Hand-over note after a visit to a farm-supply dealer group

The dealers sell to smallholders and spraying contractors who treat terraces and orchards that a tractor can't reach. They want a spraying quadcopter drone to sell and repair themselves, 2,000 a year. It is a middle-priced product: cost matters, but so does a lost day in the season.

What they ask for:
- It carries 6 kg of liquid and sprays up to 3 L/min, over a swath of at least 3 m from 1.5 m above the crop.
- It hovers for at least 7 minutes with a full load.
- It weighs no more than 13 kg with its battery and no liquid, so that one person can carry it.
- Packed for the road, it fits a space of 700 x 800 x 550 mm. One person makes it ready without tools.
- It runs on the pack that the dealers already stock and charge: 12 cells, 44.4 V, 8 Ah, 2.6 kg, in a hard case of 122 x 68 x 230 mm with a catch recess in one narrow face and a 90 A XT90 plug.
- Between flights, one person renews liquid and battery within a minute, without tools.
- At the end of the day the leftover liquid drains out and the filter can be rinsed.
- It is hosed down daily. The electrics need IP65, and everything outside meets sun, fertiliser and pesticide.
- It stands fully loaded on a 15 degree bank. A nozzle that touches ground or crop must spring back.
- A dealer changes a broken arm with hand tools.

We are a plastics moulder with a small machine shop. Our moulds have no unscrewing cores, so they can't release a full thread. Motors and electronics have to be bought, and assembly is by hand.

## Design

## What has to be lifted, and for how long

I budget 11.6 kg for the aircraft with its battery. With 6 kg of liquid it takes off at 17.6 kg, so each rotor lifts 17.6 x 9.81 / 4 = 43 N in hover. The drive I choose can pull 118 N at its peak, and that is the load case for everything between rotor and body.

At about 3,800 rpm and 1.1 N m, a rotor takes 1.1 x 398 rad/s = 440 W at the shaft. Four of them at 80% efficiency draw about 50 A from 44.4 V. With 85% of the pack used, that gives 8 Ah x 0.85 / 50 A = 8.2 minutes.

## Rotors round a body with a tank in it

| Choice | Taken | Alternative | Why it loses |
|---|---|---|---|
| Propeller | 23 inch, folding | 18 inch | hover power rises by 23/18, and 8.2 minutes become 6.4 |
| Rotor axes | 660 mm lengthwise, 970 mm across | 660 mm square | the discs reach to 330 - 292 = 38 mm from the centre line, into the nose of the body |
| Arms | folding | fixed | 1,244 x 1,554 mm over the discs |
| | | plugged off | harness and hose must be joined at each arm every morning |
| Tank | drops in from above | fixed | liquid must be poured at the aircraft, and rinsing is done on it |
| Body | two tubs joined by two metal beams | one long moulding | only narrow strips pass the tank, about a tenth as stiff in nylon |

At 970 mm across, the discs end 193 mm from the centre line, and the body is 136 mm wide on each side. Front and rear discs pass 76 mm apart. The tank sits in the middle, so the balance changes little as it empties. The battery stands behind it; pump and electronics are in front.

## Beams that carry the lift past the tank

At full thrust the front pair bends the body by 2 x 118 N x 0.33 m = 78 N m, or 39 N m in each beam. The hollow 50 x 25 mm section has a modulus of about 5,600 mm³, so the stress is 7 MPa, or about 20 MPa at a screw hole, of some 70 MPa that 6063-T6 bears in fatigue. Its size comes from the cables and hoses that run inside it and from its seats in the tubs.

## A fold without play

The arm is a 30 x 28 mm carbon tube, because the drive's clamp takes 30 mm. At the hinge's outer end it sees 118 N x 0.251 m = 30 N m, which is 46 MPa.

A clip with 0.2 mm of play across a 38 mm hinge would let the rotor move 1.6 mm and would hammer itself loose. So the two hinge halves each carry half of a thread, and a ribbed sleeve screws over both. It pulls on the fixed half, pushes on the folding half through a thrust washer, and clamps their faces together. I estimate that 5 N m by hand gives 700 to 900 N, which holds the faces shut up to 11 to 15 N m. Loaded hover asks (43 N less 8 N of drive unit and nozzle) x 0.303 m = 10.6 N m, and full thrust 118 N x 0.303 m = 36 N m. At the low end hover has under a tenth in hand, so the clamping force has to be measured. Beyond the clamp's limit the thread flanks carry the arm; their stress and wear at 36 N m aren't worked out yet. An O-ring drags on the tube, so that vibration can't turn the sleeve back.

The same halves serve all four arms, turned over on two of them.

## Drives

| Axis | Needed | Available |
|---|---|---|
| Rotor, 4 | 1.1 N m in loaded hover | 1.25 N m rated, 3 N m peak, direct drive on two ball bearings |
| Pump, 1 | 3 L/min at 3 bar = 15 W, so at half efficiency 30 W at the shaft | 45 W motor, which gives 0.09 N m at 3,500 rpm = 33 W at the shaft |
| Arm fold, 4 | hand | M4 pivot in brass bushes; the locknut sets the friction |

The battery's plug limits the sum to 90 A. The flight controller reads a shunt and holds the drives to that, which is a thrust of about 1.45 times the take-off weight.

## Liquid kept away from the electrics

The tank's shoulders rest on rubber wedges, and two leaf springs snap over ridges in its column's grooves. Upside down, the liquid pulls on them with 59 N. That they hold it isn't shown; if they don't, the tank needs a lock. A self-sealing plug under its nose enters a floating socket as the tank goes down. The socket's well drains to the open underside, and pump and distributor hang under the front tub, so no liquid joint lies in the room of the electrics.

The strainer comes out with the drain cap, on its 8 mm hose, and leaves the rest of a 25 mm drain open. Each nozzle hangs below its rotor on a soft silicone stalk, with its tip 45 mm above flat ground.

## A battery that stays in

The spring latch lets go at about 60 N over the pack's weight, which a jolt of 60 / 2.6 = 23 m/s² reaches. Alone, it could let an upset or a hard landing throw 2.6 kg out at someone. So a 6 mm pin also bars the pack's way, 0.5 mm above its top. It runs through two steel brackets that stand under the rear cover's front screws. At 100 m/s² the pack pulls with 260 N, which bends the pin to about 140 MPa, where 304 yields at some 200 MPa, and, as the brackets pry, loads each screw with 130 N x 9.3 / 3.7 = 330 N. The inserts' hold has to be tested for that. Sprung balls keep the pin in, and a hand pulls it out by its knob.

## Pieces and how they are made

| Pieces | Material | Process | What it asks of the shape |
|---|---|---|---|
| Tubs, battery box, hinge halves, skid mounts, radar bracket, tank catches, stalk spacers | PA6-GF30 | injection moulding | draft, even walls, ribs; seats that must grip are milled |
| Lock sleeve; filler and drain caps | PA6-GF30; PP | moulded, thread chased on the lathe | a relief behind the last turn |
| Covers | ASA | injection moulding | parting along the rim, 2 mm walls |
| Tank | HDPE | blow moulding | rounded edges; three sealing faces milled by 0.3 mm |
| Tank feet | HDPE | injection moulding | same plastic as the tank, for welding |
| Beams, arm roots | aluminium 6063-T6 | sawn extrusion, milled, anodised | one constant section |
| Skids | aluminium 6061-T6 tube, 18 x 1.5 mm | bent soft, aged, coated | one bend radius of 50 mm |
| Battery latch, catch springs | stainless spring steel 301 | laser-cut and bent | plain strips |
| Pin brackets | stainless steel 304 | laser-cut and bent | one bend; the same piece on both sides |
| Stalks; bungs and pads | silicone; EPDM | rubber moulding | flat partings |
| Pivot bushes | brass C360 | turned | |
| Skid sleeves, gaskets, cap seals | foam | cut from tube or sheet; front gasket moulded | |
| Power board; controller plate | FR4; phenolic laminate | etched; routed | |

Whether the moulds pay at 2,000 aircraft a year has to be costed. Propellers, drives, pump, radar, camera, electronics, carbon tubes and fittings are bought.

## Lines through a moving joint

Harness and hose run inside tube, hinge and root. Curved guides in the hinge keep them at three diameters' radius. Folding draws about 36 mm of each through the joint. An upright loop under the cover has 22 mm of straight in each leg, so it gives 44 mm. The rear lines pass through the beams, and so do both main leads, side by side so that their fields largely cancel at the compass.

## Assembly and repair

1. Join tubs and beams, then fit the liquid socket, power socket and board.
2. Build each arm aside, push its eight-sided root into the tub and fix it with two M3 screws.
3. Draw in harnesses and hoses; fit the electronics.
4. Fit battery box, pump, camera, radar and skids from below.
5. Close the covers, with the pin's brackets under the rear one's front screws. Then fit propellers, tank and battery, and push in the pin.

To change a front arm, the dealer lifts off the tank and the front cover, parts the harness's power and signal plugs, pulls one hose and undoes two screws. A rear arm needs both covers off, and its lines are drawn through the beam.

## Check against the brief

| Target | Verdict |
|---|---|
| 6 kg of liquid | hover takes 1.1 of 1.25 N m rated, but the reserve for gusts is missed (see below); the tank's volume has to be read off the model |
| 3 L/min | to be tested: small diaphragm pumps reach about half, so 3 bar takes some 15 / 0.5 = 30 W at the shaft, and the motor gives 33 W. A 25 W motor, with 18 W at the shaft, would need a pump of 82%. The 72 W regulator feeds the 45 W |
| 3 m swath | to be tested; a 110 degree fan spans 4.3 m at 1.5 m, before downwash |
| 7 min hover | 8.2 min calculated, to be tested; if the return at 43.2 V comes before 7 min, it must be set lower |
| 13 kg | met, 11.6 kg |
| 700 x 800 x 550 mm packed | met, about 610 x 700 x 475 mm |
| Made ready without tools | met: four hand sleeves |
| Stocked battery | the well leaves 0.8 mm across the pack and 1 mm along it; the recess is drawn to suit the latch, so its place has to be measured on a stocked pack |
| Change within a minute | no tools needed; time to be tested |
| Draining and rinsing | met for the tank, by the drain and its strainer; what stays in the hoses must be sprayed out |
| IP65 | to be tested |
| Sun and chemicals | to be tested |
| 15 degree bank | met: the rails stand 414 mm apart, so even a weight at the very top would tip only at atan(207/475) = 23 degrees |
| Nozzle springs back | to be tested |
| Arm change | met with hand tools |
| Middle price | not costed; moulds, bought parts and assembly have to be priced |

These points stay open, and the first and the last need a change:
- Loaded hover runs the battery plug at over half its rating, and the 90 A limit leaves much of the motors' thrust unused. Multicopters usually have about twice their weight in thrust to catch a gust, which here takes 50 A x 2^1.5 = 141 A. That reserve is missed. Before release the pack's maker has to say for how long cells, plug and fuse bear such a burst and the protection board doesn't cut off, and the limit must let it through for that long.
- In hard manoeuvres the hinge faces unload and the thread flanks work; if they wear, the thread must become deeper.
- Each skid mount hangs on four short M3 x 8 screws, 3.6 mm deep in their inserts. A hard landing's pull has to be worked out, and M3 x 10 fitted if it asks for more.
- The pump regulator is rated to 60 V, and a full pack gives 50.4 V; surges on top of that have to be measured.
- The blown wall may come out thin where the tank's floor meets its column; it has to be measured on the first shots.
- The battery's pin has to be pushed back in at every change. If it is forgotten, only the spring latch holds the pack. The controller must refuse to start without it, which needs a switch that the model lacks.

The model doesn't have the change to the first yet: it still has the fixed 90 A limit.

design.py (build123d, millimetres) builds the pieces and their assembly, and ends with product, the parts list, where each made piece names the folder of its shop programs. Its other words: bodies: what moves as one, the first standing still; joins: how the copies of a body hold; joints: a tree, each at 0 in the pose drawn; after: joints that move first; holds_by: the pair that keeps a setting, or hand, or load; stops: copies that meet at the end of a range; followers: pushed along until they touch; cables: drawn only; order: each copy with the way it comes from, and how far; show: about six seconds of the product at work; comes_out: pulls right out; limbs: a latch, tab or flap that bends as part of its piece; carries: the load of its use; yearly: how many are made in a year; spec: the ratings, loads, sizes and flows of such a product; drives: what moves each axis; tools: tool points with their payload; balances: it walks, flies, swims or balances. Part 1 of 5:

FILE: design.py
import functools
import math

from build123d import *


# Layout. X runs from nose to tail; the body's pieces are drawn with z = 0 on the deck.
DECK = 311
ROTOR_X, ROTOR_Y = 330, 485
ARM_SWEEP = 24
ARM_LENGTH = 303
ARM_Z = -28
DRAFT = 0.75
SLIDE_DRAFT = 0.55
SHUT_OFF = 3  # the lean of a wall beside which the halves of its mould shut on each other
CORNERS = [(-1, -1), (1, -1), (1, 1), (-1, 1)]
SIDES = (-1, 1)

# Holes for screws
CLEAR_M3, INSERT_HOLE, PILOT, PILOT_LARGE = 3.4, 4, 2.4, 3.3
WASHER = 0.8
BOSS_D, INSERT_LONG, INSERT_SEAT = 8, 5.7, 7

# Moulded threads: a ridge with 30 degree flanks on the bolt, and a like one in the nut
LOCK_FORM, NECK_FORM, DRAIN_FORM = (1.5, 2.6, 0.15), (1.8, 3, 0.45), (1.2, 2.6, 0.3)  # the ridge's height, its width at the root, radial play
FLANK_PLAY, LEAD_IN, RELIEF_PITCHES, RELIEF_PLAY = 0.03, 0.3, 1.6, 0.4

# Tubs
TUB_DEPTH, TUB_END, TUB_HALF = 57, 65, 118
WALL, RIB = 2.5, 1.6
COVE, RIB_COVE, SEAT_COVE = WALL / 2, 0.8, 0.6  # radii of inside corners: between walls, between ribs, and beside a part that seats there
FLOOR = WALL - TUB_DEPTH
NOSE, BROW, CHEEK, HIP, WAIST = (-314, 0, 38), (-287, -82, 35), (-222, -124, 28), (-145, -136, 0), (-100, -TUB_HALF, 0)
CHIN = [(-297, 0, 9), (-293, 0, -6), (-277, 0, -TUB_DEPTH)]
CHEEK_FOOT, HIP_FOOT, WAIST_FOOT = (-195, -121, -TUB_DEPTH), (-145, -133, -TUB_DEPTH), (-100, -116.5, -TUB_DEPTH)
GRILLE_DEPTH, GRILLE_PITCH, GRILLE_BAR = 1.2, 12, 4
GRILLE_LOW, GRILLE_HIGH, GRILLE_STEP, GRILLE_END = -29, -18, 56, -234
TAIL, TAIL_HALF, TAIL_DEPTH, TAIL_RISE = 256, 34, 30, 208
REAR_HALF = [(TUB_END, -TUB_HALF), (112, -TUB_HALF), (145, -136), (201, -111), (TAIL_RISE, -88), (TAIL, -TAIL_HALF)]
FRONT_BAY = [(-110.4, -150), (-110.4, -75), (-150, -56), (-167, -55), (-206, -150)]
REAR_BAY = [(112, -150), (225, -150), (225, -86), (172, -56), (150, -56), (112, -75)]
BAY_RIBS_X, UPPER_RIBS_Y, LOWER_RIBS_Y = (-110, -131), (-16, 0, 16), (-18, -3, 11, 26)
SOCKET_END, SOCKET_D, SOCKET_WAY, ROOT_PLAY, ROOT_LEAD = -140, 37, 22, 0.05, 0.8
RECESS_D, RING_D, RING_HIGH = 46, 52, 1.6
ROOT_SCREWS_X, ROOT_SEAT = BAY_RIBS_X, 20.5
TOWER_X, TOWER_R, TOWER_SHELF, TOWER_HOLE = -83, 14, -32, 20
TOWER_LEAD, TOWER_LEAD_ANGLE = 1.5, 20  # lead-in for the socket's rubber mount, ISO 3601-2
TOWER_DRAIN = (-71, 10)  # drips and wash water leave the socket's well through its shelf
WELL_FRONT, WELL_REAR, WELL_HALF = 68, 199, 36
GUIDES_X, GUIDE_Y, GUIDE_WIDE, GUIDE_RAMP, GUIDE_END = (85, 187), 22, 2.2, -10, -34
GUIDE_PLAY_FRONT, GUIDE_PLAY_SIDE, GUIDE_PLAY_REAR = 1, 0.4, 0.05
VENT_HOLE, FRONT_DRAIN, REAR_DRAIN, BREATHER_AT = 4, (-250, -34), (192, 46), (-226, -76)
LAMP_Z, LAMP_SIZE = -14, (22, 12)
NOSE_RIBS = [(-276, 24), (-268, 46), (-236, 88), (-220, 101)]

# Beams
BEAM_LENGTH, BEAM_HIGH, BEAM_WIDE, BEAM_Y = 220, 50, 25, 102
BEAM_WALL, BEAM_FLANGE, BEAM_LAND, LAND_FROM = 2, 4.5, 5, 14.5
BEAM_PLAY, BEAM_SIDE_PLAY, BEAM_STOCK, BEAM_LEAD = 0.3, 0.5, 0.25, 0.7
BEAM_CORNER, POCKET_CORNER = 2, 1  # the section's edges clear the round corners of pockets and catch
BEAM_COVER_SCREW = (90, 109)
BEAM_SCREWS_X, WINDOW_X, WINDOW_SIZE, WINDOW_R = (74, 102), 95, (22, 36), 4

# Covers
COVER_WALL, GASKET, GASKET_SQUEEZE, GASKET_WIDE = 2, 2, 1, 3
COVER_COVE, CREASE_LONG = 0.6, 65  # inside corners, and outer creases from this length on, are round; a larger radius would sink at the crisp ridges
COVER_HOLE, COVER_BORE = 3.8, 6.6  # the front cover's screws lie far apart, so their holes allow for the shrinkage of two mouldings
LIP = 5
RIDGE, CREST, TEMPLE, NOTCH_FOOT = (-166, 0, 89), (-154, -61, 84), (-136, -98, 68), (-131, 0, LIP)
FRONT_COVER_SCREWS, SHELF_SCREW = [(-282, 68), (-218, 115)], (-78, 36)
HUMP_FRONT, HUMP_REAR, SHOULDER_FRONT, SHOULDER_REAR = (72, -57, 70), (212, -52, 49), (68, -101, 28), (202, -83, 21)
REAR_LIP, REAR_WING, REAR_DECK, DECK_END, CHANNEL_HALF = 7, 11, 22, 240, 48
SCOOP = [(70, -57.5, 69), (70, -88, 34), (184, -62, 35), (201, -53.5, 48.5), (70, -96, 33), (196, -68, 33)]
WING_SCREW, DECK_SCREWS = (197, 93), [(85, 43.5), (231, 36)]
POWER_X, POWER_SIZE, BOOT_SIZE = 220, (11, 22), (19, 38)
POWER_EARS, POWER_SEAT, BOOT_WAIST = 12, 9, 2

# Battery and its box
BATTERY_X, BATTERY_SIZE = 136, (122, 68, 230)
BOX_DEPTH, BOX_EAR = 102, 3.5
BOX_WALL, BOX_PLAY, BOX_COVE = 2.2, 0.6, 0.8
BOX_SCREWS = [DECK_SCREWS[0], (180, 43.5)]
BOX_RIBS_X, BOX_RIBS_Y, BOX_RIB_LENGTH = (108, 136, 164), (-20, 0, 20), 58
BOX_SLOTS_PITCH, BOX_SLOT = 40, (33, 13)
BOX_EDGE_SLOT, BOX_EDGE_Y, BOX_CORNER_X, BOX_PANEL = (14, 4), 32, 58, (110, 57)
LATCH_WIDE, LATCH_LEAF, LATCH_TOP, LATCH_BEND, LATCH_SCREW = 24, 0.7, -8, 3, (6.5, -13)  # the leaf's tip swings above the rim of the box
LATCH_RUNS, LATCH_TURNS, LATCH_RAMP, LATCH_RECESS = (10, 30, 5), (18, -60), 38, (3.6, 28, 17)

# Tank
TANK_WALL, TANK_EDGE, TANK_BLEND, TANK_GAP = 2, 6, 1.5, 2
TANK_FLOOR = [(-65, 0, 5.6), (65, 0, -2), (65, -115, 0.1)]
TANK_BROW, TANK_CHEEK, TANK_TEMPLE, TANK_CHINE = (-155, 0, 99), (-141, -65, 94), (-123, -98, 81), (-87, -127, 22)
CROWN_FRONT, TANK_CROWN, TANK_EAVE, TANK_HAUNCH = (-120, 0, 100), (-28, 0, 120), (-35, -70, 110), (62, -105, 32)
TANK_BACK = [(-13, 0, 114), (50, 0, 104), (50, -55, 99), (70, 0, 84)]
TANK_PANEL, PANEL_DEPTH = [(-100, 79), (-72, 30), (90, 33), (90, 66), (-28, 101)], 5
COLUMN_LONG, COLUMN_HALF, COLUMN_CORNER, COLUMN_BOTTOM, COLUMN_FALL = 55, 86.5, 15, -169, 1.6
GROOVE_HALF, GROOVE_FLOOR, GROOVE_STEEP, GROOVE_KNEE, GROOVE_MOUTH = 11, 78, 10, 81.5, 22
GROOVE_TOP, GROOVE_EASE, DETENT_Z, DETENT_HIGH, DETENT_HALF = -7, 0.8, -46.6, 3.5, 5.5
HANDLE_PATH, HANDLE_SECTION, HANDLE_BEND = [(-52, 100), (-36, 155), (58, 149), (58, 86)], (27, 17), 13
NECK_TOP, NECK_TILT, NECK_D, NECK_LENGTH, NECK_PITCH = (-113, 0, 143), 12, 85, 60, 4
CAP_D, CAP_HIGH, CAP_TOP, CAP_FLUTES, CAP_SEAL = 97, 21, 2.5, 12, 1.6
DRAIN_D, DRAIN_END, DRAIN_HOLE, DRAIN_PITCH, DRAIN_CAP_D, DRAIN_CAP_HIGH = 33, -200, 25, 4, 42, 19
SPOUT_D, SPOUT_Z, SPOUT_HOLE, SEAT_STOCK = 25, 1, 14.2, 0.3  # the stock is milled off the three faces that seal
PLUG_PORT, STRAINER_PORT, STRAINER_D, STRAINER_FLANGE, STRAINER_WINDOW = 12, 21, 20, 1.2, (6, 12)
FOOT_CORNER, FOOT_HIGH, FOOT_DEEP, FOOT_FACET = (49, 74), 42, 17, 6
CATCH_WIDE, CATCH_SCREW_Z, CATCH_LEAF = 30, -10, 0.6
RAIL_PLAY, RAIL_TIP_PLAY, RAIL_NOSE, RAIL_TOE = 0.3, 1.2, -25, 1
PAD_X, PAD_Y, PAD_WIDE = (-60, 15), 100, 6

# Arm, measured outward from the pivot
TUBE_D, ROOT_FLATS, ROOT_CORNER = 30, 30, 6.5
TUBE_WALL, TUBE_START, TUBE_END, ROOT_BORE, ROOT_OUT, HINGE_WAY = 1, 18, 259, 20, -18, 28
TUBE_PLAY, TUBE_KEY, RIVET_X, RIVET_SPREAD, RIVET_D, RIVET_HEAD = 0.15, (5, 4), 33, 25, 3.2, 6
GUIDE_X, GUIDE_R, GUIDE_WALL, GUIDE_POCKET, WAY_LEAD = 17, 20.5, 1.8, 3.5, 0.4
HINGE_D, HINGE_START, HINGE_STEP, BAND_START, HINGE_PAD = 38, -66, -61, -13, 14
HINGE_TOP_SCREWS, HINGE_SIDE_SCREWS = (-54, -24), (-56, -28)
PIVOT_Y, EAR_R, EAR_IN, EAR_OUT, KNUCKLE_R = 23, 7, 17, 23, 6
BUSH_D, BUSH_BORE, BUSH_PRESS, BUSH_CHAMFER, BUSH_LONG = 7, 4.1, 0.06, 0.3, 12
COLLAR_D, COLLAR, COLLAR_LEAD, FORK_PLAY = 11, 1.5, 0.8, 0.05
SPIGOT_D, LOCK_D, LOCK_PITCH, LOCK_START, LOCK_END, LOCK_TURNS = 33.2, 38, 4, 7.5, 28, 6
TAPER_START, OUTER_END, THRUST_WASHER = 38, 52, (36, 30.3, 2)  # DIN 7603 A 30 x 36
DRAG_CORD, DRAG_SQUEEZE, DRAG_GROOVE = 2, 0.25, (58, 3)  # O-ring 30 x 2; where its groove starts, and its width
SLEEVE_D, SLEEVE_RIBS, SLEEVE_RIB_HIGH, SLEEVE_RIB_END, SLEEVE_NECK, SLEEVE_END, SLEEVE_NOSE_D = 46, 24, 0.9, 42, 55, 65, 38.6
FOLD, OUTER_FOLD = 128, 105  # an arm that lies by the body, and one that lies outside it

# Drive unit and propeller, measured from the rotor's axis at the height of the tube
BELL_D, BELL_BOTTOM, BELL_TOP, BASE_BOTTOM = 70, 17, 41, -17
STATOR_D, STATOR_HIGH, STATOR_Z, STATOR_SLOTS, MAGNETS = 62, 15, 19, 24, 28
SPIGOT_OUT, SHAFT_D, BEARING_D, BEARING_WIDE, BEARINGS_Z = 26, 10, 22, 6, (13, 27)
CLAMP_START, CLAMP_D, CLAMP_SCREWS_X, CLAMP_SCREW_Y = -85, 35, (-79, -70), 19
LAMP_NOSE, LENS_SIZE = 47, (3, 34, 11)
HUB_SCREWS, HUB_FLANGE, HUB_BAR, HUB_GAP, HUB_PLATE, POST_SCREW = (6, 9), 3, 8, 8, 3, 11
BLADE_PIVOT, BLADE_STOP, PROP_ANGLE, SPINE_HIGH = 24, 107, 30, 1.8
SHOULDER_D, SHOULDER_SEAT, SHOULDER_THREAD = 6, 2, 5
BLADE = [  # from the pivot, leading edge, trailing edge, rise of each, thickness
    (8, 8, -8, 0, 0, 5.5), (20, 9, -13, 1.5, -2.5, 5.5), (35, 11, -30, 3.5, -11, 5), (54, 13, -39, 4, -15, 4.6), (90, 13, -37, 3.5, -12, 4.2),
    (140, 12, -31, 2.5, -7.5, 3.4), (200, 10, -23, 1.5, -4.5, 2.6), (250, 8, -16, 0.5, -3, 2), (263, 6.5, -13.5, 0.2, -2.5, 1.6), (268, 2, -9, -0.4, -1.8, 1)]

# Nozzle rod
SPACER_HIGH, STALK_FLANGE, STALK_SCREW, STALK_END, STALK_D = 4, 6, 15, -68, 20
STALK_SLEEVE, STALK_SQUEEZE, ROD_GRIP, NIB_D, NIB_Z = 5.6, 0.6, 1, 4, -57
ROD_D = 15
ROD_BORE, ROD_TOP, ROD_END = 13, -46, -179
NOZZLE_TOP, VALVE_Z, TIP_CAP_TOP, TIP_END = -167, -197, -215, -238
HOSE_D, HOSE_SLOPE, HOSE_ENTRY, COUPLING_LENGTH, COUPLING_FROM_ROD = 6, 50, -89, 30, 53

# Skids
SKID_D, SKID_WALL, SKID_TRACK, SKID_LEAN, LEG_SLANT, SKID_BEND, SKID_RAIL = 18, 1.5, 414, 27, 35, 50, 470
FOAM_D, FOAM_LENGTH, FOAM_GAP, FOAM_GRIP = 38, 174, 110, 1.5
MOUNT_HIGH, MOUNT_SOCKET, MOUNT_D, MOUNT_PIN = 4.4, 52, 23.5, 34
MOUNT_SEAT = 15
MOUNT_SCREWS = [(u, v) for u in (-12, 14) for v in (-17, 17)]

# Under the front tub
PUMP_X, PUMP_Z, PUMP_PORT_Z, PUMP_END = -227, -86, -92, -128
PUMP_SCREWS = [(x, y) for x in (-204, -180) for y in (-24, 24)]
FEED_D, FEED_Y, ELBOW_LEG, PORT_Y, PORT_DEPTH = 8, 51, 22, 24, 10
MANIFOLD_X, MANIFOLD_TOP, MANIFOLD_PORTS, MANIFOLD_SCREW, HOSE_GROMMET_HOLE = -113, -66, (6.5, 7), (-101, 20), 9
RADAR_X, RADAR_SIZE, RADAR_TOP, RADAR_EARS = -156, (66, 80, 27), -132, (38, 24)
BRACKET_HALF, BRACKET_SCREWS = 36, (15, 42)
CAMERA_X, CAMERA_Z, CAMERA_SCREW = -253, -74, 16
GROMMET_AT, GROMMET_HOLE = (-226, 76), 14
GROMMET_WAYS = [(2, 2, 4), (0.5, -2.5, 3), (-3, 0.5, 2.5)]  # x, y and diameter for the leads of pump, radar and camera

# In the front tub
BOARD_X, BOARD_Z, BOARD_SIZE, BOARD_HOLES = -220, -44, (64, 116, 1.6), (24, 52)
OUTLETS_Y, OUTLET_X = (-29, -10, 10, 29), 26
INLETS, LUG_TURNS = [(-20, 40.5), (2, 50)], (-9, -16)  # plus and minus, staggered so that the black lead can't reach plus
PUMP_TAP, MODULE_TAP, SENSE_TAP = (-17, -45), (-6, -45), (-23.5, 0)
SPACER_LENGTH, PLATE_THICK = 22, 2
PLATE_HALF = [(32, 58), (-32, 58), (-58, 14)]
REGULATOR_X, REGULATOR_EARS, CONTROLLER_X, MAST_X, MAST_KEY, MODULE_Y = -26, 28.5, 12, -51, 8, 43

UP = (Align.CENTER, Align.CENTER, Align.MIN)
DOWN = (Align.CENTER, Align.CENTER, Align.MAX)
FLIP = Rot(180, 0, 0)
ALONG_X = Plane.YZ.location


def tan(angle):
    return math.tan(math.radians(angle))


def sin(angle):
    return math.sin(math.radians(angle))


def cos(angle):
    return math.cos(math.radians(angle))


def both_sides(points):
    return [(x, side * y) for x, y in points for side in SIDES]


def closed(half):
    """An outline from its left half."""
    return [*half, *((x, -y) for x, y in reversed(half) if y)]


def raised(point, by):
    return (point[0], point[1], point[2] + by)


def offset_outline(outline, by):
    """The outline with every side moved inward."""
    turn = math.copysign(1, sum(a[0] * b[1] - b[0] * a[1] for a, b in zip(outline, [*outline[1:], outline[0]])))
    moved = []
    for a, b, c in zip([outline[-1], *outline[:-1]], outline, [*outline[1:], outline[0]]):
        m, n = (Vector(p[1] - q[1], q[0] - p[0]).normalized() * turn for p, q in ((a, b), (b, c)))
        moved.append(tuple(Vector(*b) + (m + n) * (by / (1 + m.dot(n))))[:2])
    return moved


def solid_of(rings):
    solid = Solid(Shell([Face(Wire.make_polygon(ring)) for ring in rings]))
    return solid if solid.volume > 0 else Solid(solid.wrapped.Reversed())


def drafted(outline, start, end, draft=DRAFT, inset=0.0):
    """A flat-sided prism from z = start to z = end, which narrows on its way by the draft."""
    a = [(*p, start) for p in offset_outline(outline, inset)]
    b = [(*p, end) for p in offset_outline(outline, inset + abs(end - start) * tan(draft))]
    return solid_of([a, b, *([a[k - 1], a[k], b[k], b[k - 1]] for k in range(len(a)))])


def rectangle(x0, x1, y0, y1):
    return [(x0, y0), (x1, y0), (x1, y1), (x0, y1)]


def octagon(flats):
    return [(flats / 2 / cos(22.5) * cos(a), flats / 2 / cos(22.5) * sin(a)) for a in (22.5 + 45 * k for k in range(8))]


def post(at, d, start, end, draft=DRAFT):
    """A round boss or core pin of diameter d at z = end, wider toward z = start by the draft."""
    plane, high = Plane((*at, start), z_dir=(0, 0, end - start)), abs(end - start)
    return Solid.make_cone(d / 2 + high * tan(draft), d / 2, high, plane) if draft else Solid.make_cylinder(d / 2, high, plane)


def pillar(at, flats, start, end, draft=DRAFT):
    """An eight-sided boss or core, so wide at z = end and wider toward z = start."""
    return drafted([(at[0] + x, at[1] + y) for x, y in octagon(flats)], end, start, -draft)


def facets(inside, *corners):
    """The plane through each three corners and its twin on the other side, as (outward normal, distance)."""
    planes = []
    for side in (1, -1):
        for three in corners:
            a, b, c = (Vector(x, side * y, z) for x, y, z in three)
            normal = (b - a).cross(c - a).normalized()
            normal *= math.copysign(1, normal.dot(a - Vector(inside)))
            if all((normal - n).length > 1e-9 for n, _ in planes):
                planes.append((normal, normal.dot(a)))
    return planes


def level(z):
    return (0, 0, z), (1, 0, z), (0, 1, z)


def across(a, b):
    """The plane through two points (x, z) that runs straight across the body."""
    return (a[0], 0, a[1]), (b[0], 0, b[1]), (a[0], 1, a[1])


def faceted(planes, inset=0.0):
    """The convex body inside the planes."""
    rings = []
    for normal, distance in planes:
        plane = Plane(normal * (distance - inset), z_dir=normal)
        ring = [plane.from_local_coords((*p, 0)) for p in rectangle(-2000, 2000, -2000, 2000)]
        for other, limit in planes:
            if other is not normal:
                beyond, kept = [other.dot(p) - limit + inset for p in ring], []
                for k, p in enumerate(ring):
                    if min(beyond[k - 1], beyond[k]) < -1e-7 and max(beyond[k - 1], beyond[k]) > 1e-7:
                        kept.append(p + (ring[k - 1] - p) * (beyond[k] / (beyond[k] - beyond[k - 1])))
                    if beyond[k] <= 1e-7:
                        kept.append(p)
                ring = kept
        if len(ring) > 2:
            rings.append(ring)
    return solid_of(rings)


def coved(core, radius):
    """Grows a core that is drawn undersize by the radius. Its edges, which are the moulding's inside corners, come out round."""
    return [solid.offset_3d([], radius, kind=Kind.ARC) for solid in core.solids()]


def turned(profile, axis=Axis.Z):
    """A round body from its half section: (radius, height) about Z, or (length, radius) about X."""
    with BuildPart() as body:
        with BuildSketch(Plane.XZ):
            Polygon(*profile, align=None)
        revolve(axis=axis)
    return body.part


def thread_ridge(d, pitch, form, start, turns, nut=False):
    """The turns of a right-handed ridge about Z on a bolt of root diameter d, or of the ridge in its nut, which bears on it from below."""
    high, wide, play = form
    way, root = (-1, nut_bore(d, form) / 2) if nut else (1, d / 2)
    start -= nut * (wide - (high + play) * tan(30) + FLANK_PLAY)
    section = [(root + way * up, start + s * (wide / 2 - up * tan(30))) for up, s in ((-0.3, -1), (high, -1), (high, 1), (-0.3, 1))]
    with BuildPart() as ridge:
        with BuildLine():
            Helix(pitch, pitch / 2, root, center=(0, 0, start))
        with BuildSketch(Plane.XZ):
            Polygon(*section, align=None)
        sweep(is_frenet=True)
    return [ridge.part.moved(Pos(0, 0, k * pitch / 2) * Rot(0, 0, 180 * k + 20)) for k in range(round(2 * turns))]


def nut_bore(d, form):
    return d + 2 * (form[0] + form[2])


def threaded(moulding, d, pitch, form, bolt_start, mouth, end, run_out=0):
    """A nut for that ridge; run_out is the angle of a chamfer behind its last turn. The thread is chased into the moulding, and so ends in a relief"""
    relief, minor, lead = end - RELIEF_PITCHES * pitch, d / 2 + form[2], form[0] + LEAD_IN
    start = bolt_start - pitch * math.ceil((bolt_start - mouth) / pitch)
    with BuildPart() as nut:
        add(moulding)
        add(post((0, 0), nut_bore(d, form), mouth - 1, relief + 1, 0), mode=Mode.SUBTRACT)
        add(thread_ridge(d, pitch, form, start, math.ceil(2 * (relief + 3 - start) / pitch) / 2, nut=True))
        lead_in = turned([(0, mouth - 10), (d, mouth - 10), (d, mouth), (minor + lead, mouth), (minor - 0.3, mouth + lead + 0.3), (0, relief)])
        floor, inside = (nut_bore(d, form) + RELIEF_PLAY) / 2, minor - 1
        add([lead_in, turned([(inside, relief - (floor - inside) * tan(run_out)), (floor, relief), (floor, end), (inside, end)])], mode=Mode.SUBTRACT)
    return nut.part


def arm_place(end, side):
    """An arm's frame under the deck: origin on its axis beside the pivot, X outward."""
    way = Vector(end * sin(ARM_SWEEP), side * cos(ARM_SWEEP))
    return Plane(Vector(end * ROTOR_X, side * ROTOR_Y, ARM_Z) - way * ARM_LENGTH, x_dir=way, z_dir=(0, 0, 1)).location


def hinge_place(end, side):
    """The same, turned over where that brings the pivot (+Y) toward the middle of the body."""
    return arm_place(end, side) * (Location() if end == side else FLIP)


def leg_way(end, side):
    return Vector(end * sin(LEG_SLANT), side * cos(LEG_SLANT) * sin(SKID_LEAN), -cos(LEG_SLANT) * cos(SKID_LEAN))


# The leg's straight, from its bend to the middle of the mount's plate
LEG_LENGTH = ((DECK - TUB_DEPTH - MOUNT_HIGH / 2 - FOAM_D / 2) / cos(SKID_LEAN) - SKID_BEND * (1 + sin(LEG_SLANT))) / cos(LEG_SLANT)
LEG_TILT = math.degrees(math.acos(-leg_way(1, 1).Z))
LEG_AXIS = Pos(0, 0, -MOUNT_HIGH / 2) * Rot(0, 180 - LEG_TILT, 0)


def mount_place(end, side):
    """A skid mount's frame on the tub's underside: X points the way the leg leans."""
    rise, way = SKID_BEND * (1 + sin(LEG_SLANT)), leg_way(end, side)
    knee = Vector(end * (SKID_RAIL / 2 + SKID_BEND * cos(LEG_SLANT)), side * (SKID_TRACK / 2 - rise * sin(SKID_LEAN)))
    top = knee - way * LEG_LENGTH
    return Plane((top.X, top.Y, -TUB_DEPTH), x_dir=(way.X, way.Y, 0), z_dir=(0, 0, 1)).location


def point(place, x=0.0, y=0.0, z=0.0):
    return tuple((place * Pos(x, y, z)).position)


def rim_z(x):
    """The front tub's rim climbs to the nose in two slopes."""
    a, b = (NOSE, CHEEK) if x < CHEEK[0] else (CHEEK, HIP)
    return max(0, a[2] + (b[2] - a[2]) * (x - a[0]) / (b[0] - a[0]))


def above_rim(lift=0.0):
    with BuildPart() as space:
        with BuildSketch(Plane.XZ):
            Polygon(*((x, rim_z(x) + lift) for x in (-400, CHEEK[0], HIP[0], 400)), (400, 300), (-400, 300), align=None)
        extrude(amount=400, both=True)
    return space.part


FRONT_HALF = [NOSE[:2], BROW[:2], CHEEK[:2], HIP[:2], WAIST[:2], (-TUB_END, -TUB_HALF)]
FRONT_OUTLINE, REAR_OUTLINE = closed(FRONT_HALF), closed(REAR_HALF)
TOWER_OUTLINE = closed([*((TOWER_X - TOWER_R * cos(a), -TOWER_R * sin(a)) for a in range(0, 91, 30)), (-TUB_END - WALL, -TOWER_R)])
NOTCH_OUTLINE = [(x if x < TOWER_X + 1 else 0, y) for x, y in TOWER_OUTLINE]
WELL_OUTLINE = rectangle(WELL_FRONT, WELL_REAR, -WELL_HALF, WELL_HALF)
BOARD_SPOTS = [(BOARD_X + end * BOARD_HOLES[0], side * BOARD_HOLES[1]) for end, side in CORNERS]
BRACKET_SPOTS = [(RADAR_X + end * BRACKET_SCREWS[0], side * BRACKET_SCREWS[1]) for end, side in CORNERS]
POWER_SPOTS = [(POWER_X + s * POWER_EARS, 0) for s in SIDES]
HOSE_SPOTS = [(MANIFOLD_X + end * MANIFOLD_PORTS[0], side * MANIFOLD_PORTS[1]) for end, side in CORNERS]
CAMERA_SPOTS = both_sides([(CAMERA_X, CAMERA_SCREW)])
BLIND_DEPTH, BLIND_FLOOR, TALL_CORE = 9, 1.5, 36


@functools.cache
def front_skin(inset=0.0):
    """The front tub as a solid that runs on past its rim."""
    sweep_back = Vector(BROW[0] - NOSE[0], BROW[1], 0)
    shared = [(BROW, CHEEK, CHEEK_FOOT), (CHEEK, HIP, HIP_FOOT), (HIP, WAIST, WAIST_FOOT), across((-95, 0), (-95, 1)), level(-TUB_DEPTH), level(60)]
    jaw = facets((-200, 0, 0), *shared, *((a, b, tuple(Vector(a) + sweep_back)) for a, b in zip(CHIN, CHIN[1:])))
    flare = facets((-200, 0, 0), *shared, (NOSE, BROW, CHIN[0]))
    waist = drafted(rectangle(-135, -TUB_END, -TUB_HALF, TUB_HALF), 10, inset - TUB_DEPTH, inset=inset - 10 * tan(DRAFT))
    return faceted(jaw, inset).fuse(faceted(flare, inset), waist).clean()


@functools.cache
def rear_skin(inset=0.0):
    """The rear tub as a solid that runs on past its rim."""
    with BuildPart() as skin:
        add(drafted(REAR_OUTLINE, 10, inset - TUB_DEPTH, inset=inset - 10 * tan(DRAFT)))
        slope = Vector(TUB_DEPTH - TAIL_DEPTH, 0, TAIL_RISE - TAIL).normalized()
        split(bisect_by=Plane(Vector(TAIL_RISE, 0, -TUB_DEPTH) - slope * inset, z_dir=slope), keep=Keep.BOTTOM)
    return skin.part


def socket_core(floor=SOCKET_END, length=80):
    """The eight-sided seat of an arm root; milled, since it must grip without draft"""
    with BuildPart() as seat:
        with BuildSketch(Plane.YZ.offset(floor)) as section:
            RegularPolygon(ROOT_FLATS / 2 + ROOT_PLAY, 8, major_radius=False, rotation=22.5)
            fillet(section.vertices(), ROOT_CORNER)
        extrude(amount=length)
    return seat.part


def socket_ring(end, skin):
    """The bead round the left arm's socket."""
    arm = arm_place(end, -1)
    centre, normal = max(skin(0).find_intersection_points(Axis(arm.position, Vector(point(arm, 1)) - arm.position)), key=lambda hit: -hit[0].Y)
    outer, inner = RING_D / 2, RECESS_D / 2
    return turned([(inner - 2.5, -1), (inner, RING_HIGH), (outer - 1.5, RING_HIGH), (outer + 1, -1)]).moved(Plane(centre, z_dir=normal).location)


# A beam's ends are milled to size, and taper above and below as their pockets do
BEAM_NECK_HIGH = BEAM_HIGH - 2 * BEAM_STOCK
BEAM_END_HIGH = BEAM_NECK_HIGH - (BEAM_LENGTH - 2 * TUB_END) * tan(SLIDE_DRAFT)


def beam_core(end):
    """The pocket for a beam's end with its lead-in, on the left side."""
    wide, high, deep = BEAM_WIDE + BEAM_SIDE_PLAY, BEAM_END_HIGH + BEAM_PLAY, BEAM_LENGTH / 2 + BEAM_PLAY
    taper = (deep - TUB_END - 2) * tan(SLIDE_DRAFT)
    with BuildPart() as pocket:
        for x, out in ((deep, 0), (TUB_END + 2, taper), (TUB_END - 1, taper + 1.5 * BEAM_LEAD)):
            with BuildSketch(Plane.YZ.offset(end * x)):
                with Locations((-BEAM_Y, ARM_Z)):
                    RectangleRounded(wide + 2 * out, high + 2 * out, POCKET_CORNER)
        loft(ruled=True)
        fillet(pocket.faces().sort_by(Axis.X)[-1 if end > 0 else 0].edges(), SEAT_COVE)
    return pocket.solid()


def tub_wall(outline, top, draft=DRAFT, thick=0.0):
    """What a rib, block or wall on a tub's floor takes out of the undersize core of its room."""
    return drafted(outline, top + COVE, -TUB_DEPTH, -draft, -thick - COVE)


def tub_boss(at, flats, top, draft=SLIDE_DRAFT):
    """The same for a boss."""
    return pillar(at, flats + 2 * COVE, -TUB_DEPTH, top + COVE, draft)


def tub_corner(end, skin, bay):
    """A tub's left corner: the blocks for the ribbed bay and for the beam's pocket, the bead round the arm socket, and the cores that hollow them."""
    arm, mount, r = arm_place(end, -1), mount_place(end, -1), RIB_COVE
    inner_face = BEAM_WIDE / 2 + WALL - BEAM_Y
    blocks = [tub_wall(bay, 0), tub_wall(rectangle(end * (TUB_END + 1), end * (BEAM_LENGTH / 2 + 2.2), -140, inner_face), 0)]
    barrel = post((0, 0), SOCKET_D + 2 * r, -175, -60, 0).moved(arm * ALONG_X)
    flat = ROOT_FLATS / 2 - 0.5
    trough = drafted([(-flat - 0.5, 30), (-flat, -flat * tan(22.5)), (-flat * tan(22.5), -flat), (flat * tan(22.5), -flat), (flat, -flat * tan(22.5)), (flat + 0.5, 30)], -175, -60, 0, r)
    way = drafted(rectangle(-185, SOCKET_END + 3, -SOCKET_WAY / 2, SOCKET_WAY / 2), -SOCKET_WAY / 2, 3 - ARM_Z, -DRAFT).moved(arm) & drafted(bay, 4, -TUB_DEPTH, 0, -2)
    ribs = lambda rows: [rectangle(x - RIB / 2, x + RIB / 2, -70, 70) for x in BAY_RIBS_X] + [rectangle(-175, -70, -end * y - RIB / 2, -end * y + RIB / 2) for y in rows]
    feet = [point(mount, *p)[:2] for p in MOUNT_SCREWS]
    pads = [point(arm, x)[:2] for x in ROOT_SCREWS_X]
    sole = skin(0).faces().sort_by(Axis.Z)[0].outer_wire()
    with BuildPart() as upper:
        add([drafted(bay, 2, ARM_Z + WALL / 2 + r), trough.moved(arm * ALONG_X)])
        add(drafted(bay, 1.5, -TUB_DEPTH, inset=2 + r), mode=Mode.INTERSECT)
        add(skin(WALL + r), mode=Mode.INTERSECT)
        add([drafted(rib, 2 - ARM_Z, -ROOT_FLATS, -DRAFT, -r).moved(arm) for rib in ribs(UPPER_RIBS_Y)], mode=Mode.SUBTRACT)
        add([pillar(p, BOSS_D + 2 * r, -TUB_DEPTH, 2, SLIDE_DRAFT) for p in pads], mode=Mode.SUBTRACT)
        if end > 0:
            add(pillar((WING_SCREW[0], -WING_SCREW[1]), BOSS_D - 0.4 + 2 * r, ARM_Z, 2), mode=Mode.SUBTRACT)
    with BuildPart() as lower:
        add(drafted(bay, -TUB_DEPTH - 1, ARM_Z - WALL / 2 - r, inset=2 + r))
        add(drafted([tuple(edge @ 0)[:2] for edge in sole.order_edges()] if end < 0 else offset_outline(REAR_OUTLINE, 0.75), -TUB_DEPTH - 1, 0, inset=2 + r), mode=Mode.INTERSECT)
        add([drafted(rib, -TUB_DEPTH - ARM_Z - 2, 0, -DRAFT, -r).moved(arm) for rib in ribs(LOWER_RIBS_Y)], mode=Mode.SUBTRACT)
        add([barrel, *(pillar(p, BOSS_D - 0.4 + 2 * r, ARM_Z, -TUB_DEPTH - 2) for p in feet)], mode=Mode.SUBTRACT)
    pins = [core_pin(p, -TUB_DEPTH, ARM_Z - WALL / 2).cut(post((0, 0), SOCKET_D, -175, -60, 0).moved(arm * ALONG_X)).solid() for p in feet]
    window = rectangle(end * (WINDOW_X - WINDOW_SIZE[0] / 2), end * (WINDOW_X + WINDOW_SIZE[0] / 2), inner_face - WALL - 1, inner_face + 5)
    cuts = [*coved(upper.part, r), *coved(lower.part, r), *pins, way, beam_core(end), drafted(window, ARM_Z - WINDOW_SIZE[1] / 2, 1, -DRAFT)]
    cuts += [pin for p in pads for pin in (post(p, 6, 1, ARM_Z + ROOT_SEAT), pillar(p, CLEAR_M3 - 0.6, 0, ARM_Z - SOCKET_D / 2 + 2, SLIDE_DRAFT))]
    return blocks, [socket_ring(end, skin)], cuts


def core_pin(at, mouth, bottom):
    """A seat for an insert, and the tapered hole behind it that keeps the boss's wall thin."""
    way = math.copysign(1, bottom - mouth)
    seat = mouth + way * INSERT_SEAT
    return post(at, INSERT_HOLE, mouth - way * 1.5, seat, 0).fuse(pillar(at, INSERT_HOLE - 0.4, bottom, seat - way, -SLIDE_DRAFT))


def foot_core(at, above):
    """Hollows a tall boss from below, up to a web under the core that comes down to that height."""
    return pillar(at, INSERT_HOLE - 0.4, -TUB_DEPTH - 1, above - WALL, SLIDE_DRAFT)


def both_corners(end, skin, bay):
    return [[*solids, *(s.mirror(Plane.XZ) for s in solids)] for solids in tub_corner(end, skin, bay)]


def grille():
    """The shallow panel with upright bars, low on the left of the nose."""
    with BuildPart() as panel:
        with BuildSketch(Plane.YZ.offset(-320)):
            Polygon((-3, -60), (-5, GRILLE_LOW), (-GRILLE_STEP, GRILLE_LOW), (-GRILLE_STEP - 7, GRILLE_HIGH), (-130, GRILLE_HIGH), (-130, -60), align=None)
            with Locations(*((-GRILLE_PITCH * k - 4, -35) for k in range(1, 7))):
                Trapezoid(GRILLE_BAR + 2, 52, 88, rotation=180, mode=Mode.SUBTRACT)
        extrude(amount=120)
        split(bisect_by=Plane((GRILLE_END, -100, GRILLE_HIGH), z_dir=(2, -1, 0.8)), keep=Keep.BOTTOM)
        add([front_skin(GRILLE_DEPTH), front_skin(GRILLE_DEPTH).moved(Pos(1.2, 0, -4))], mode=Mode.SUBTRACT)
    return panel.part


@functools.cache
def front_tub_moulding():
    blocks, beads, cuts = both_corners(-1, front_skin, FRONT_BAY)
    blind = [(p, PILOT_LARGE) for p in PUMP_SCREWS] + [(p, PILOT) for p in BRACKET_SPOTS + CAMERA_SPOTS + both_sides([MANIFOLD_SCREW])]
    through = [((TOWER_X, 0), TOWER_HOLE), (GROMMET_AT, GROMMET_HOLE), (BREATHER_AT, GROMMET_HOLE), (FRONT_DRAIN, VENT_HOLE), *((p, HOSE_GROMMET_HOLE) for p in HOSE_SPOTS)]
    through += [(p, VENT_HOLE) for p in both_sides([TOWER_DRAIN])]
    with BuildPart() as room:
        add(front_skin(WALL + COVE))
        add([*blocks, tub_wall(TOWER_OUTLINE, 0, thick=WALL - 0.3)], mode=Mode.SUBTRACT)
        add([tub_wall(rectangle(-320, x, y * s - RIB / 2, y * s + RIB / 2), 20, SLIDE_DRAFT) for x, y in NOSE_RIBS for s in SIDES], mode=Mode.SUBTRACT)
        add([tub_boss(p, BOSS_D - 1.2, rim_z(p[0]) - 0.5) for p in both_sides(FRONT_COVER_SCREWS)], mode=Mode.SUBTRACT)
        for x, y in both_sides([SHELF_SCREW]):
            add([tub_boss((x, y), BOSS_D - 1.2, 0), tub_wall(rectangle(x, -TUB_END - 1, y - RIB / 2, y + RIB / 2), -3, SLIDE_DRAFT)], mode=Mode.SUBTRACT)
        add([tub_boss(p, BOSS_D - 0.4, BOARD_Z, DRAFT) for p in BOARD_SPOTS], mode=Mode.SUBTRACT)
        add([tub_boss(p, d + 3.6, BLIND_DEPTH + BLIND_FLOOR - TUB_DEPTH, DRAFT) for p, d in blind], mode=Mode.SUBTRACT)
    with BuildPart() as tub:
        add(front_skin())
        add(coved(room.part, COVE), mode=Mode.SUBTRACT)
        add(above_rim(), mode=Mode.SUBTRACT)
        add(beads)
        add(cuts, mode=Mode.SUBTRACT)
        add([grille(), grille().mirror(Plane.XZ)], mode=Mode.SUBTRACT)
        # Well of the liquid socket, open above and below its shelf
        for mouth, floor, inset in ((1, TOWER_SHELF + SEAT_COVE, 0), (-TUB_DEPTH - 1, TOWER_SHELF - WALL - SEAT_COVE, 0.1)):
            add(coved(drafted(TOWER_OUTLINE, mouth, floor, inset=inset + SEAT_COVE), SEAT_COVE), mode=Mode.SUBTRACT)
        add(post((TOWER_X, 0), TOWER_HOLE, TOWER_SHELF + 1, TOWER_SHELF - TOWER_LEAD, TOWER_LEAD_ANGLE), mode=Mode.SUBTRACT)
        add([post(p, d, -TUB_DEPTH - 1, 0, 0) for p, d in through], mode=Mode.SUBTRACT)
        add([post(p, d, -TUB_DEPTH - 1, BLIND_DEPTH - TUB_DEPTH, 0) for p, d in blind], mode=Mode.SUBTRACT)
        add([core_pin(p, BOARD_Z, FLOOR) for p in BOARD_SPOTS] + [core_pin(p, 0, -TALL_CORE) for p in both_sides([SHELF_SCREW])], mode=Mode.SUBTRACT)
        add([foot_core(p, -TALL_CORE) for p in both_sides([SHELF_SCREW])], mode=Mode.SUBTRACT)
        add([core_pin(p, rim_z(p[0]) - 0.5, rim_z(p[0]) - deep) for spot, deep in zip(FRONT_COVER_SCREWS, (7.5, 29)) for p in both_sides([spot])], mode=Mode.SUBTRACT)
    return tub.part


def lamp_core():
    with BuildPart() as core:
        with BuildSketch(Plane.YZ.offset(TAIL - WALL - 1)):
            with Locations((0, LAMP_Z)):
                SlotOverall(*LAMP_SIZE)
        extrude(amount=60)
    return core.part


def battery_well():
    """It is narrowest at the foot of the guides' ramps, where its two cores meet flat."""
    with BuildPart() as well:
        for mouth in (1, -TUB_DEPTH - 1):
            add(drafted(WELL_OUTLINE, GUIDE_RAMP, mouth, -SLIDE_DRAFT, (GUIDE_RAMP - 1) * tan(SLIDE_DRAFT)))
        fillet(well.edges().filter_by(lambda edge: abs((edge % 0).Z) > 0.5), COVE)
    return well.part


def battery_guides():
    """The ribs that steer and hold the battery in its well."""
    front, rear = (BATTERY_X + s * BATTERY_SIZE[0] / 2 for s in SIDES)
    spots = [((WELL_FRONT, s * GUIDE_Y), 0, front - WELL_FRONT - GUIDE_PLAY_FRONT) for s in SIDES] + [((WELL_REAR, s * GUIDE_Y), 180, WELL_REAR - rear - GUIDE_PLAY_REAR) for s in SIDES]
    spots += [((x, s * WELL_HALF), -90 * s, WELL_HALF - BATTERY_SIZE[1] / 2 - GUIDE_PLAY_SIDE) for x in GUIDES_X for s in SIDES]
    ribs = []
    for at, turn, high in spots:
        section, ramp = rectangle(-1.5, high, -GUIDE_WIDE / 2, GUIDE_WIDE / 2), Plane((0, 0, 0), z_dir=(-GUIDE_RAMP, 0, high))
        rib = drafted(section, GUIDE_RAMP, GUIDE_END).fuse(drafted(section, GUIDE_RAMP, 0).split(ramp, Keep.BOTTOM))
        ribs.append(rib.moved(Pos(*at) * Rot(0, 0, turn)))
    return ribs

# The battery's latch lies on the front wall of the well; Z points at the battery, Y up
LATCH_PLACE = Pos(WELL_FRONT, 0, 1) * Rot(0, SLIDE_DRAFT, 0) * Plane((0, 0, -1), x_dir=(0, 1, 0), z_dir=(1, 0, 0)).location
LATCH_WALL = WELL_FRONT - TUB_END + (LATCH_SCREW[1] - 1) * tan(SLIDE_DRAFT) + LATCH_SCREW[1] * tan(DRAFT)
LATCH_HOLES = [(s * LATCH_SCREW[0], LATCH_SCREW[1]) for s in SIDES]
LATCH_SEATS = [LATCH_PLACE * Pos(*p, -LATCH_WALL - 0.05) * FLIP for p in LATCH_HOLES]


@functools.cache
def rear_tub_moulding():
    blocks, beads, cuts = both_corners(1, rear_skin, REAR_BAY)
    with BuildPart() as room:
        add(rear_skin(WALL + COVE))
        add([above_rim(COVE / 2), *blocks, tub_wall(WELL_OUTLINE, 0, thick=WALL)], mode=Mode.SUBTRACT)
        add([tub_boss(p, BOSS_D - 1.2, 0) for p in both_sides(DECK_SCREWS)] + [tub_boss(p, BOSS_D - 0.8, 0) for p in POWER_SPOTS], mode=Mode.SUBTRACT)
        add(tub_wall(rectangle(WELL_REAR + 1, POWER_SPOTS[0][0], -RIB / 2, RIB / 2), -3, SLIDE_DRAFT), mode=Mode.SUBTRACT)
        add([tub_boss(p, BOSS_D - 1.2, BLIND_DEPTH + BLIND_FLOOR - TUB_DEPTH, DRAFT) for p in both_sides(BOX_SCREWS[1:])], mode=Mode.SUBTRACT)
        add([tub_wall(rectangle(x - 2, x + 2, y, math.copysign(WELL_HALF + 1.5, y)), 0, SLIDE_DRAFT) for x, y in both_sides(DECK_SCREWS[:1])], mode=Mode.SUBTRACT)
        add([tub_wall(rectangle(x - RIB / 2, x + RIB / 2, s * WELL_HALF, s * 100), FLOOR + 6) for x in (105, 125, 145, 165) for s in SIDES], mode=Mode.SUBTRACT)
    with BuildPart() as tub:
        add(rear_skin())
        add(above_rim(), mode=Mode.SUBTRACT)
        add(coved(room.part, COVE), mode=Mode.SUBTRACT)
        add([*beads, *(pillar(p, BOSS_D - 1.2, -1, POWER_SEAT, SLIDE_DRAFT) for p in POWER_SPOTS)])
        add([*cuts, battery_well(), lamp_core()], mode=Mode.SUBTRACT)
        add([core_pin(p, 0, -deep) for spot, deep in zip([*DECK_SCREWS, WING_SCREW], (46, 38, 26)) for p in both_sides([spot])], mode=Mode.SUBTRACT)
        add([post(p, PILOT, -TUB_DEPTH - 1, BLIND_DEPTH - TUB_DEPTH, 0) for p in both_sides(BOX_SCREWS)], mode=Mode.SUBTRACT)
        add([core for p in POWER_SPOTS for core in (core_pin(p, POWER_SEAT, POWER_SEAT - TALL_CORE), foot_core(p, POWER_SEAT - TALL_CORE))], mode=Mode.SUBTRACT)
        add([post(p, VENT_HOLE, -TUB_DEPTH - 1, FLOOR + 1, 0) for p in both_sides([REAR_DRAIN])], mode=Mode.SUBTRACT)
        add(battery_guides())
    return tub.part


def beam_screw_places(end):
    """Where a tub is drilled into its beam pockets, from above and from below."""
    through = both_sides([(end * x, BEAM_Y) for x in BEAM_SCREWS_X])
    return [Pos(*p) for p in through + both_sides([(end * BEAM_COVER_SCREW[0], BEAM_COVER_SCREW[1])])] + [Pos(*p, -TUB_DEPTH) * FLIP for p in through]


def machined(moulding, end):
    with BuildPart() as tub:
        add(moulding)
        with Locations(*(arm_place(end, side) for side in SIDES)):
            add(socket_core(), mode=Mode.SUBTRACT)
        with Locations(*beam_screw_places(end)):
            Hole(CLEAR_M3 / 2, 6)
    return tub.part


def make_front_tub():
    return machined(front_tub_moulding(), -1)


def make_rear_tub():
    with BuildPart() as tub:
        add(machined(rear_tub_moulding(), 1))
        with Locations(*LATCH_SEATS):
            Hole(CLEAR_M3 / 2, 5)
    return tub.part


def beam_holes():
    """Tapped M3 holes of the left beam: (x, y) in the top and in the bottom, and heights in the inner face."""
    bottom = [(end * x, 0) for end in SIDES for x in BEAM_SCREWS_X]
    top = bottom + [(end * BEAM_COVER_SCREW[0], BEAM_Y - BEAM_COVER_SCREW[1]) for end in SIDES]
    return top, bottom, [CATCH_SCREW_Z - ARM_Z]


def beam_hollow():
    """The room in the section, less the land that the catch's screw is tapped into."""
    y, z, land = BEAM_WIDE / 2 - BEAM_WALL, BEAM_HIGH / 2 - BEAM_FLANGE, BEAM_WIDE / 2 - BEAM_LAND
    return [(-y, -z), (y, -z), (y, LAND_FROM), (land, LAND_FROM), (land, z), (-y, z)]


def make_beam():
    top, bottom, inner = beam_holes()
    with BuildPart() as beam:
        with BuildSketch(Plane.YZ):
            RectangleRounded(BEAM_WIDE, BEAM_HIGH, BEAM_CORNER)
            Polygon(*beam_hollow(), align=None, mode=Mode.SUBTRACT)
        extrude(amount=BEAM_LENGTH / 2, both=True)
        with BuildSketch(Plane.XZ):
            end = [(TUB_END, -BEAM_HIGH / 2), (TUB_END, -BEAM_NECK_HIGH / 2), (BEAM_LENGTH / 2 - BEAM_LEAD, -BEAM_END_HIGH / 2), (BEAM_LENGTH / 2, BEAM_LEAD - BEAM_END_HIGH / 2)]
            Polygon(*closed([*((-x, z) for x, z in end[::-1]), *end]), align=None)
        extrude(amount=BEAM_WIDE, both=True, mode=Mode.INTERSECT)
        with BuildSketch(Plane.XZ):
            with Locations((-WINDOW_X, 0), (WINDOW_X, 0)):
                RectangleRounded(*WINDOW_SIZE, WINDOW_R)
            with Locations(*((0, z) for z in inner)):
                Circle(1.5)
        extrude(amount=-BEAM_WIDE, mode=Mode.SUBTRACT)
        for holes, way in ((top, 1), (bottom, -1)):
            with BuildSketch():
                with Locations(*holes):
                    Circle(1.5)
            extrude(amount=way * BEAM_HIGH, mode=Mode.SUBTRACT)
    return beam.part


def tank_nose():
    """The tank's pointed front, which the front cover follows."""
    return [(RIDGE, CREST, NOTCH_FOOT), (CREST, TEMPLE, raised(WAIST, LIP))]


@functools.cache
def front_hood(inset=0.0):
    """The front cover as a solid that runs on below its rim."""
    nose, brow, cheek, hip, waist = (raised(p, LIP) for p in (NOSE, BROW, CHEEK, HIP, WAIST))
    roof = facets((-200, 0, 20), (nose, brow, RIDGE), (brow, cheek, CREST), (cheek, hip, TEMPLE), (hip, waist, TEMPLE), across((-96, 0), (-96, 1)), level(-10))
    recess = facets((0, 0, 50), *tank_nose(), across((0.1, 0), (0.1, 1)), level(-30), level(150))
    with BuildPart() as hood:
        add(faceted(roof, inset))
        add(faceted(recess, -inset), mode=Mode.SUBTRACT)
        add(drafted(rectangle(-140, 0, -125, 125), -10, LIP - inset))
        add(drafted(FRONT_OUTLINE, -10, 100, inset=inset - 0.3), mode=Mode.INTERSECT)
        add(drafted(NOTCH_OUTLINE, 10, -12, inset=-inset - 0.2), mode=Mode.SUBTRACT)
    return hood.part


SHELF_SEAT, COVER_SEAT, PILOT_PLAY = 3.8, 3.5, 0.3
SHELF_SCREWS = both_sides([(-BEAM_COVER_SCREW[0], BEAM_COVER_SCREW[1]), SHELF_SCREW])


def pilots(spots, hood):
    """Tapered tongues that find the inside of the tub's walls. Each spot is a point on a wall's outer edge, and the way inward."""
    start, tongues = WALL + PILOT_PLAY, []
    for x, y, turn in spots:
        rib = drafted(rectangle(1, start + 3, -0.9, 0.9), GASKET + 0.6, 30, -SLIDE_DRAFT).fuse(drafted(rectangle(start, start + 3, -0.9, 0.9), GASKET + 0.6, -4, 4))
        for side in SIDES:
            place = Pos(x, side * y) * Rot(0, 0, side * turn)
            tongues.append(rib.moved(place) & hood.fuse(post(point(place, start + 1.5)[:2], 5, -5, GASKET + 0.8, 0)))
    return tongues


def make_front_cover():
    screws = [(p, rim_z(p[0]) - 0.5, rim_z(p[0]) + COVER_SEAT) for p in both_sides(FRONT_COVER_SCREWS)]
    screws += [(p, 0, SHELF_SEAT) for p in SHELF_SCREWS]
    tower = TOWER_R * cos(15) * cos(45)
    left_room = coved(front_hood(COVER_WALL + COVER_COVE).split(Plane.XZ), COVER_COVE)[0].split(Plane.XZ)
    with BuildPart() as cover:
        add(front_hood())
        fillet(cover.edges().filter_by_position(Axis.Z, LIP - 0.01, LIP + 0.01).filter_by(lambda edge: edge.is_interior), COVER_COVE)
        add([left_room, left_room.mirror(Plane.XZ)], mode=Mode.SUBTRACT)
        add(above_rim(GASKET), mode=Mode.INTERSECT)
        add([pillar(p, COVER_BORE + 2.4, seat + 15, seat - 2) & front_hood(1) for p, foot, seat in screws])
        add([pillar(p, COVER_HOLE + 2.4, seat - 1, foot) for p, foot, seat in screws])
        add(pilots([(-TUB_END, 70, 180), (TOWER_X - tower, tower, 135)], front_hood(1)))
        add([post(p, COVER_BORE, seat + 20, seat) for p, foot, seat in screws], mode=Mode.SUBTRACT)
        add([post(p, COVER_HOLE, seat + 1, foot - 1, 0) for p, foot, seat in screws], mode=Mode.SUBTRACT)
    return cover.part


@functools.cache
def rear_hood(inset=0.0):
    """The rear cover as a solid that runs on below its rim."""
    a, b = (TAIL_RISE - 1, -86, REAR_LIP), (TAIL - 2, 1 - TAIL_HALF, REAR_LIP)
    back = facets((150, 0, 20), across((TUB_END + 0.2, 0), HUMP_FRONT[::2]), across(HUMP_FRONT[::2], HUMP_REAR[::2]), (HUMP_FRONT, HUMP_REAR, SHOULDER_FRONT),
                  (SHOULDER_FRONT, SHOULDER_REAR, (67, -107, REAR_WING)), (a, b, HUMP_REAR), across((DECK_END, REAR_DECK), b[::2]), level(-10))
    top, foot, foot_rear, top_rear, ledge, ledge_rear = SCOOP
    scoop = [(n, d) for n, d in facets((130, -120, 70), (top, foot, top_rear), (foot, foot_rear, ledge), (foot_rear, top_rear, ledge_rear))[:3]]
    scoop += [(Vector(-1, 0, 0), -40), (Vector(0, 0, 1), 100), (Vector(0, -1, 0), 150)]
    with BuildPart() as hood:
        add(faceted(back, inset))
        add([faceted(scoop, -inset), faceted(scoop, -inset).mirror(Plane.XZ)], mode=Mode.SUBTRACT)
        add(drafted(rectangle(0, 300, -CHANNEL_HALF - inset, CHANNEL_HALF + inset), REAR_DECK - inset, 100, -4), mode=Mode.SUBTRACT)
        add(drafted(rectangle(0, 300, -150, 150), -10, REAR_LIP - inset))
        wing = [(0, -TUB_HALF), *REAR_HALF[1:5]]
        add(drafted(closed(wing), REAR_LIP - inset, REAR_WING - inset, 62, 0.8 + inset / 4))
        add(drafted(REAR_OUTLINE, -10, 100, inset=inset - 0.15), mode=Mode.INTERSECT)
        add(drafted(rectangle(0, WELL_REAR, -WELL_HALF, WELL_HALF), -12, 40, -DRAFT, -inset), mode=Mode.SUBTRACT)
    return hood.part


WING_SEAT = 9


def make_rear_cover():
    sunk = both_sides([BEAM_COVER_SCREW, WING_SCREW])
    with BuildPart() as cover:
        add(rear_hood())
        fillet(cover.edges().filter_by(lambda edge: edge.length > CREASE_LONG and edge.is_interior), COVER_COVE)
        add(coved(rear_hood(COVER_WALL + COVER_COVE), COVER_COVE), mode=Mode.SUBTRACT)
        split(bisect_by=Plane.XY.offset(GASKET))
        add([pillar(p, BOSS_D + 0.6, 30, WING_SEAT - 2) & rear_hood(1) for p in sunk])
        add([pillar(p, 6.2, WING_SEAT - 1, 0) for p in sunk] + [pillar(p, 6.2, REAR_DECK - 1, 0) for p in both_sides(DECK_SCREWS)])
        add(pilots([(TAIL, 22, 180), (WELL_REAR, 28, 0), (BATTERY_X, WELL_HALF, 90)], rear_hood(1)))
        add([post(p, 6.2, 40, WING_SEAT) for p in sunk], mode=Mode.SUBTRACT)
        for spots, seat in ((sunk, WING_SEAT), (both_sides(DECK_SCREWS), REAR_DECK)):
            add([core for p in spots for core in (post(p, CLEAR_M3, seat - 3, seat + 0.5, 0), pillar(p, CLEAR_M3 + 0.1, -1, seat - 2, SLIDE_DRAFT))], mode=Mode.SUBTRACT)
        with BuildSketch(Plane.XY.offset(REAR_DECK + 0.5)):
            with Locations((POWER_X, 0)):
                RectangleRounded(*(size + 2 * BOOT_WAIST for size in POWER_SIZE), 3)
        extrude(amount=-5, mode=Mode.SUBTRACT)
    return cover.part


def gasket(outline, notch):
    """A ring of foam that is stuck on a tub's rim, drawn as thick as it is before the screws squeeze it by a third."""
    over = (GASKET_WIDE - WALL) / 2
    with BuildPart() as bead:
        add(drafted(outline, -5, 60, 0, -over))
        add(drafted(notch, -6, 61, 0, over), mode=Mode.SUBTRACT)
        add(drafted(outline, -6, 61, 0, WALL + over).cut(drafted(notch, -7, 62, 0, -WALL - over)), mode=Mode.SUBTRACT)
        add(above_rim(), mode=Mode.INTERSECT)
        add(above_rim(GASKET + GASKET_SQUEEZE), mode=Mode.SUBTRACT)
    return bead.part


def make_front_gasket():
    return gasket(FRONT_OUTLINE, NOTCH_OUTLINE)


def make_rear_gasket():
    return gasket(REAR_OUTLINE, rectangle(0, WELL_REAR, -WELL_HALF, WELL_HALF))


BOX_FLOOR = -BOX_DEPTH + BOX_WALL
BOX_OUTLINE = offset_outline(rectangle(*(s * BATTERY_SIZE[0] / 2 for s in SIDES), *(s * BATTERY_SIZE[1] / 2 for s in SIDES)), -BOX_PLAY + BOX_FLOOR * tan(DRAFT))


def make_battery_box():
    (_, _), _, (long, half), _ = offset_outline(BOX_OUTLINE, -BOX_WALL)
    ears = [(x - BATTERY_X, y) for x, y in both_sides(BOX_SCREWS)]
    with BuildPart() as box:
        add(drafted(BOX_OUTLINE, 0, -BOX_DEPTH, inset=-BOX_WALL))
        with BuildSketch():
            with Locations(*((x, y - math.copysign(3, y)) for x, y in ears)):
                SlotOverall(14, 9, rotation=90)
        extrude(amount=-BOX_EAR, taper=1)
        # Ribs that run out toward the floor
        for x, y, turn in [*((x - BATTERY_X, s * half, 90 * s) for x in BOX_RIBS_X for s in SIDES), *((long, y, 0) for y in BOX_RIBS_Y)]:
            place = Plane.XY.location * Pos(x, y) * Rot(0, 0, turn)
            root, tip = [(-1.5, -1.6, 0), (3.5, -1, 0), (3.5, 1, 0), (-1.5, 1.6, 0)], (-1.5, 0, -BOX_RIB_LENGTH)
            add(solid_of([root, *([root[k - 1], root[k], tip] for k in range(4))]).moved(place))
        add(coved(drafted(BOX_OUTLINE, 0, BOX_FLOOR + BOX_COVE, inset=BOX_COVE), BOX_COVE), mode=Mode.SUBTRACT)
        with BuildSketch():
            with Locations(*ears):
                Circle(CLEAR_M3 / 2)
            with GridLocations(BOX_SLOTS_PITCH, 1, 3, 1):
                SlotOverall(*BOX_SLOT, rotation=90)
            with GridLocations(BOX_SLOTS_PITCH, 2 * BOX_EDGE_Y, 2, 2):
                SlotOverall(*BOX_EDGE_SLOT)
            with Locations(*both_sides([(BOX_CORNER_X, BOX_EDGE_Y)])):
                Circle(BOX_EDGE_SLOT[1] / 2)
        extrude(amount=-BOX_DEPTH, mode=Mode.SUBTRACT)
        with BuildSketch(Plane.XY.offset(BOX_FLOOR)):
            RectangleRounded(*BOX_PANEL, 4)
        extrude(amount=-0.4, mode=Mode.SUBTRACT)
    return box.part


NECK = Pos(NECK_TOP) * Rot(0, -NECK_TILT, 0)
COLUMN_EDGE = COLUMN_LONG - 1.5


def rounded(planes, inset, radius=TANK_EDGE):
    """A faceted body with all its edges rounded."""
    core = faceted(planes, radius)
    return core.offset_3d([], radius - inset, kind=Kind.ARC)


def tank_floor_z(x, y):
    a, b, c = TANK_FLOOR
    return a[2] + (b[2] - a[2]) * (x - a[0]) / (b[0] - a[0]) + (c[2] - b[2]) * abs(y / c[1])
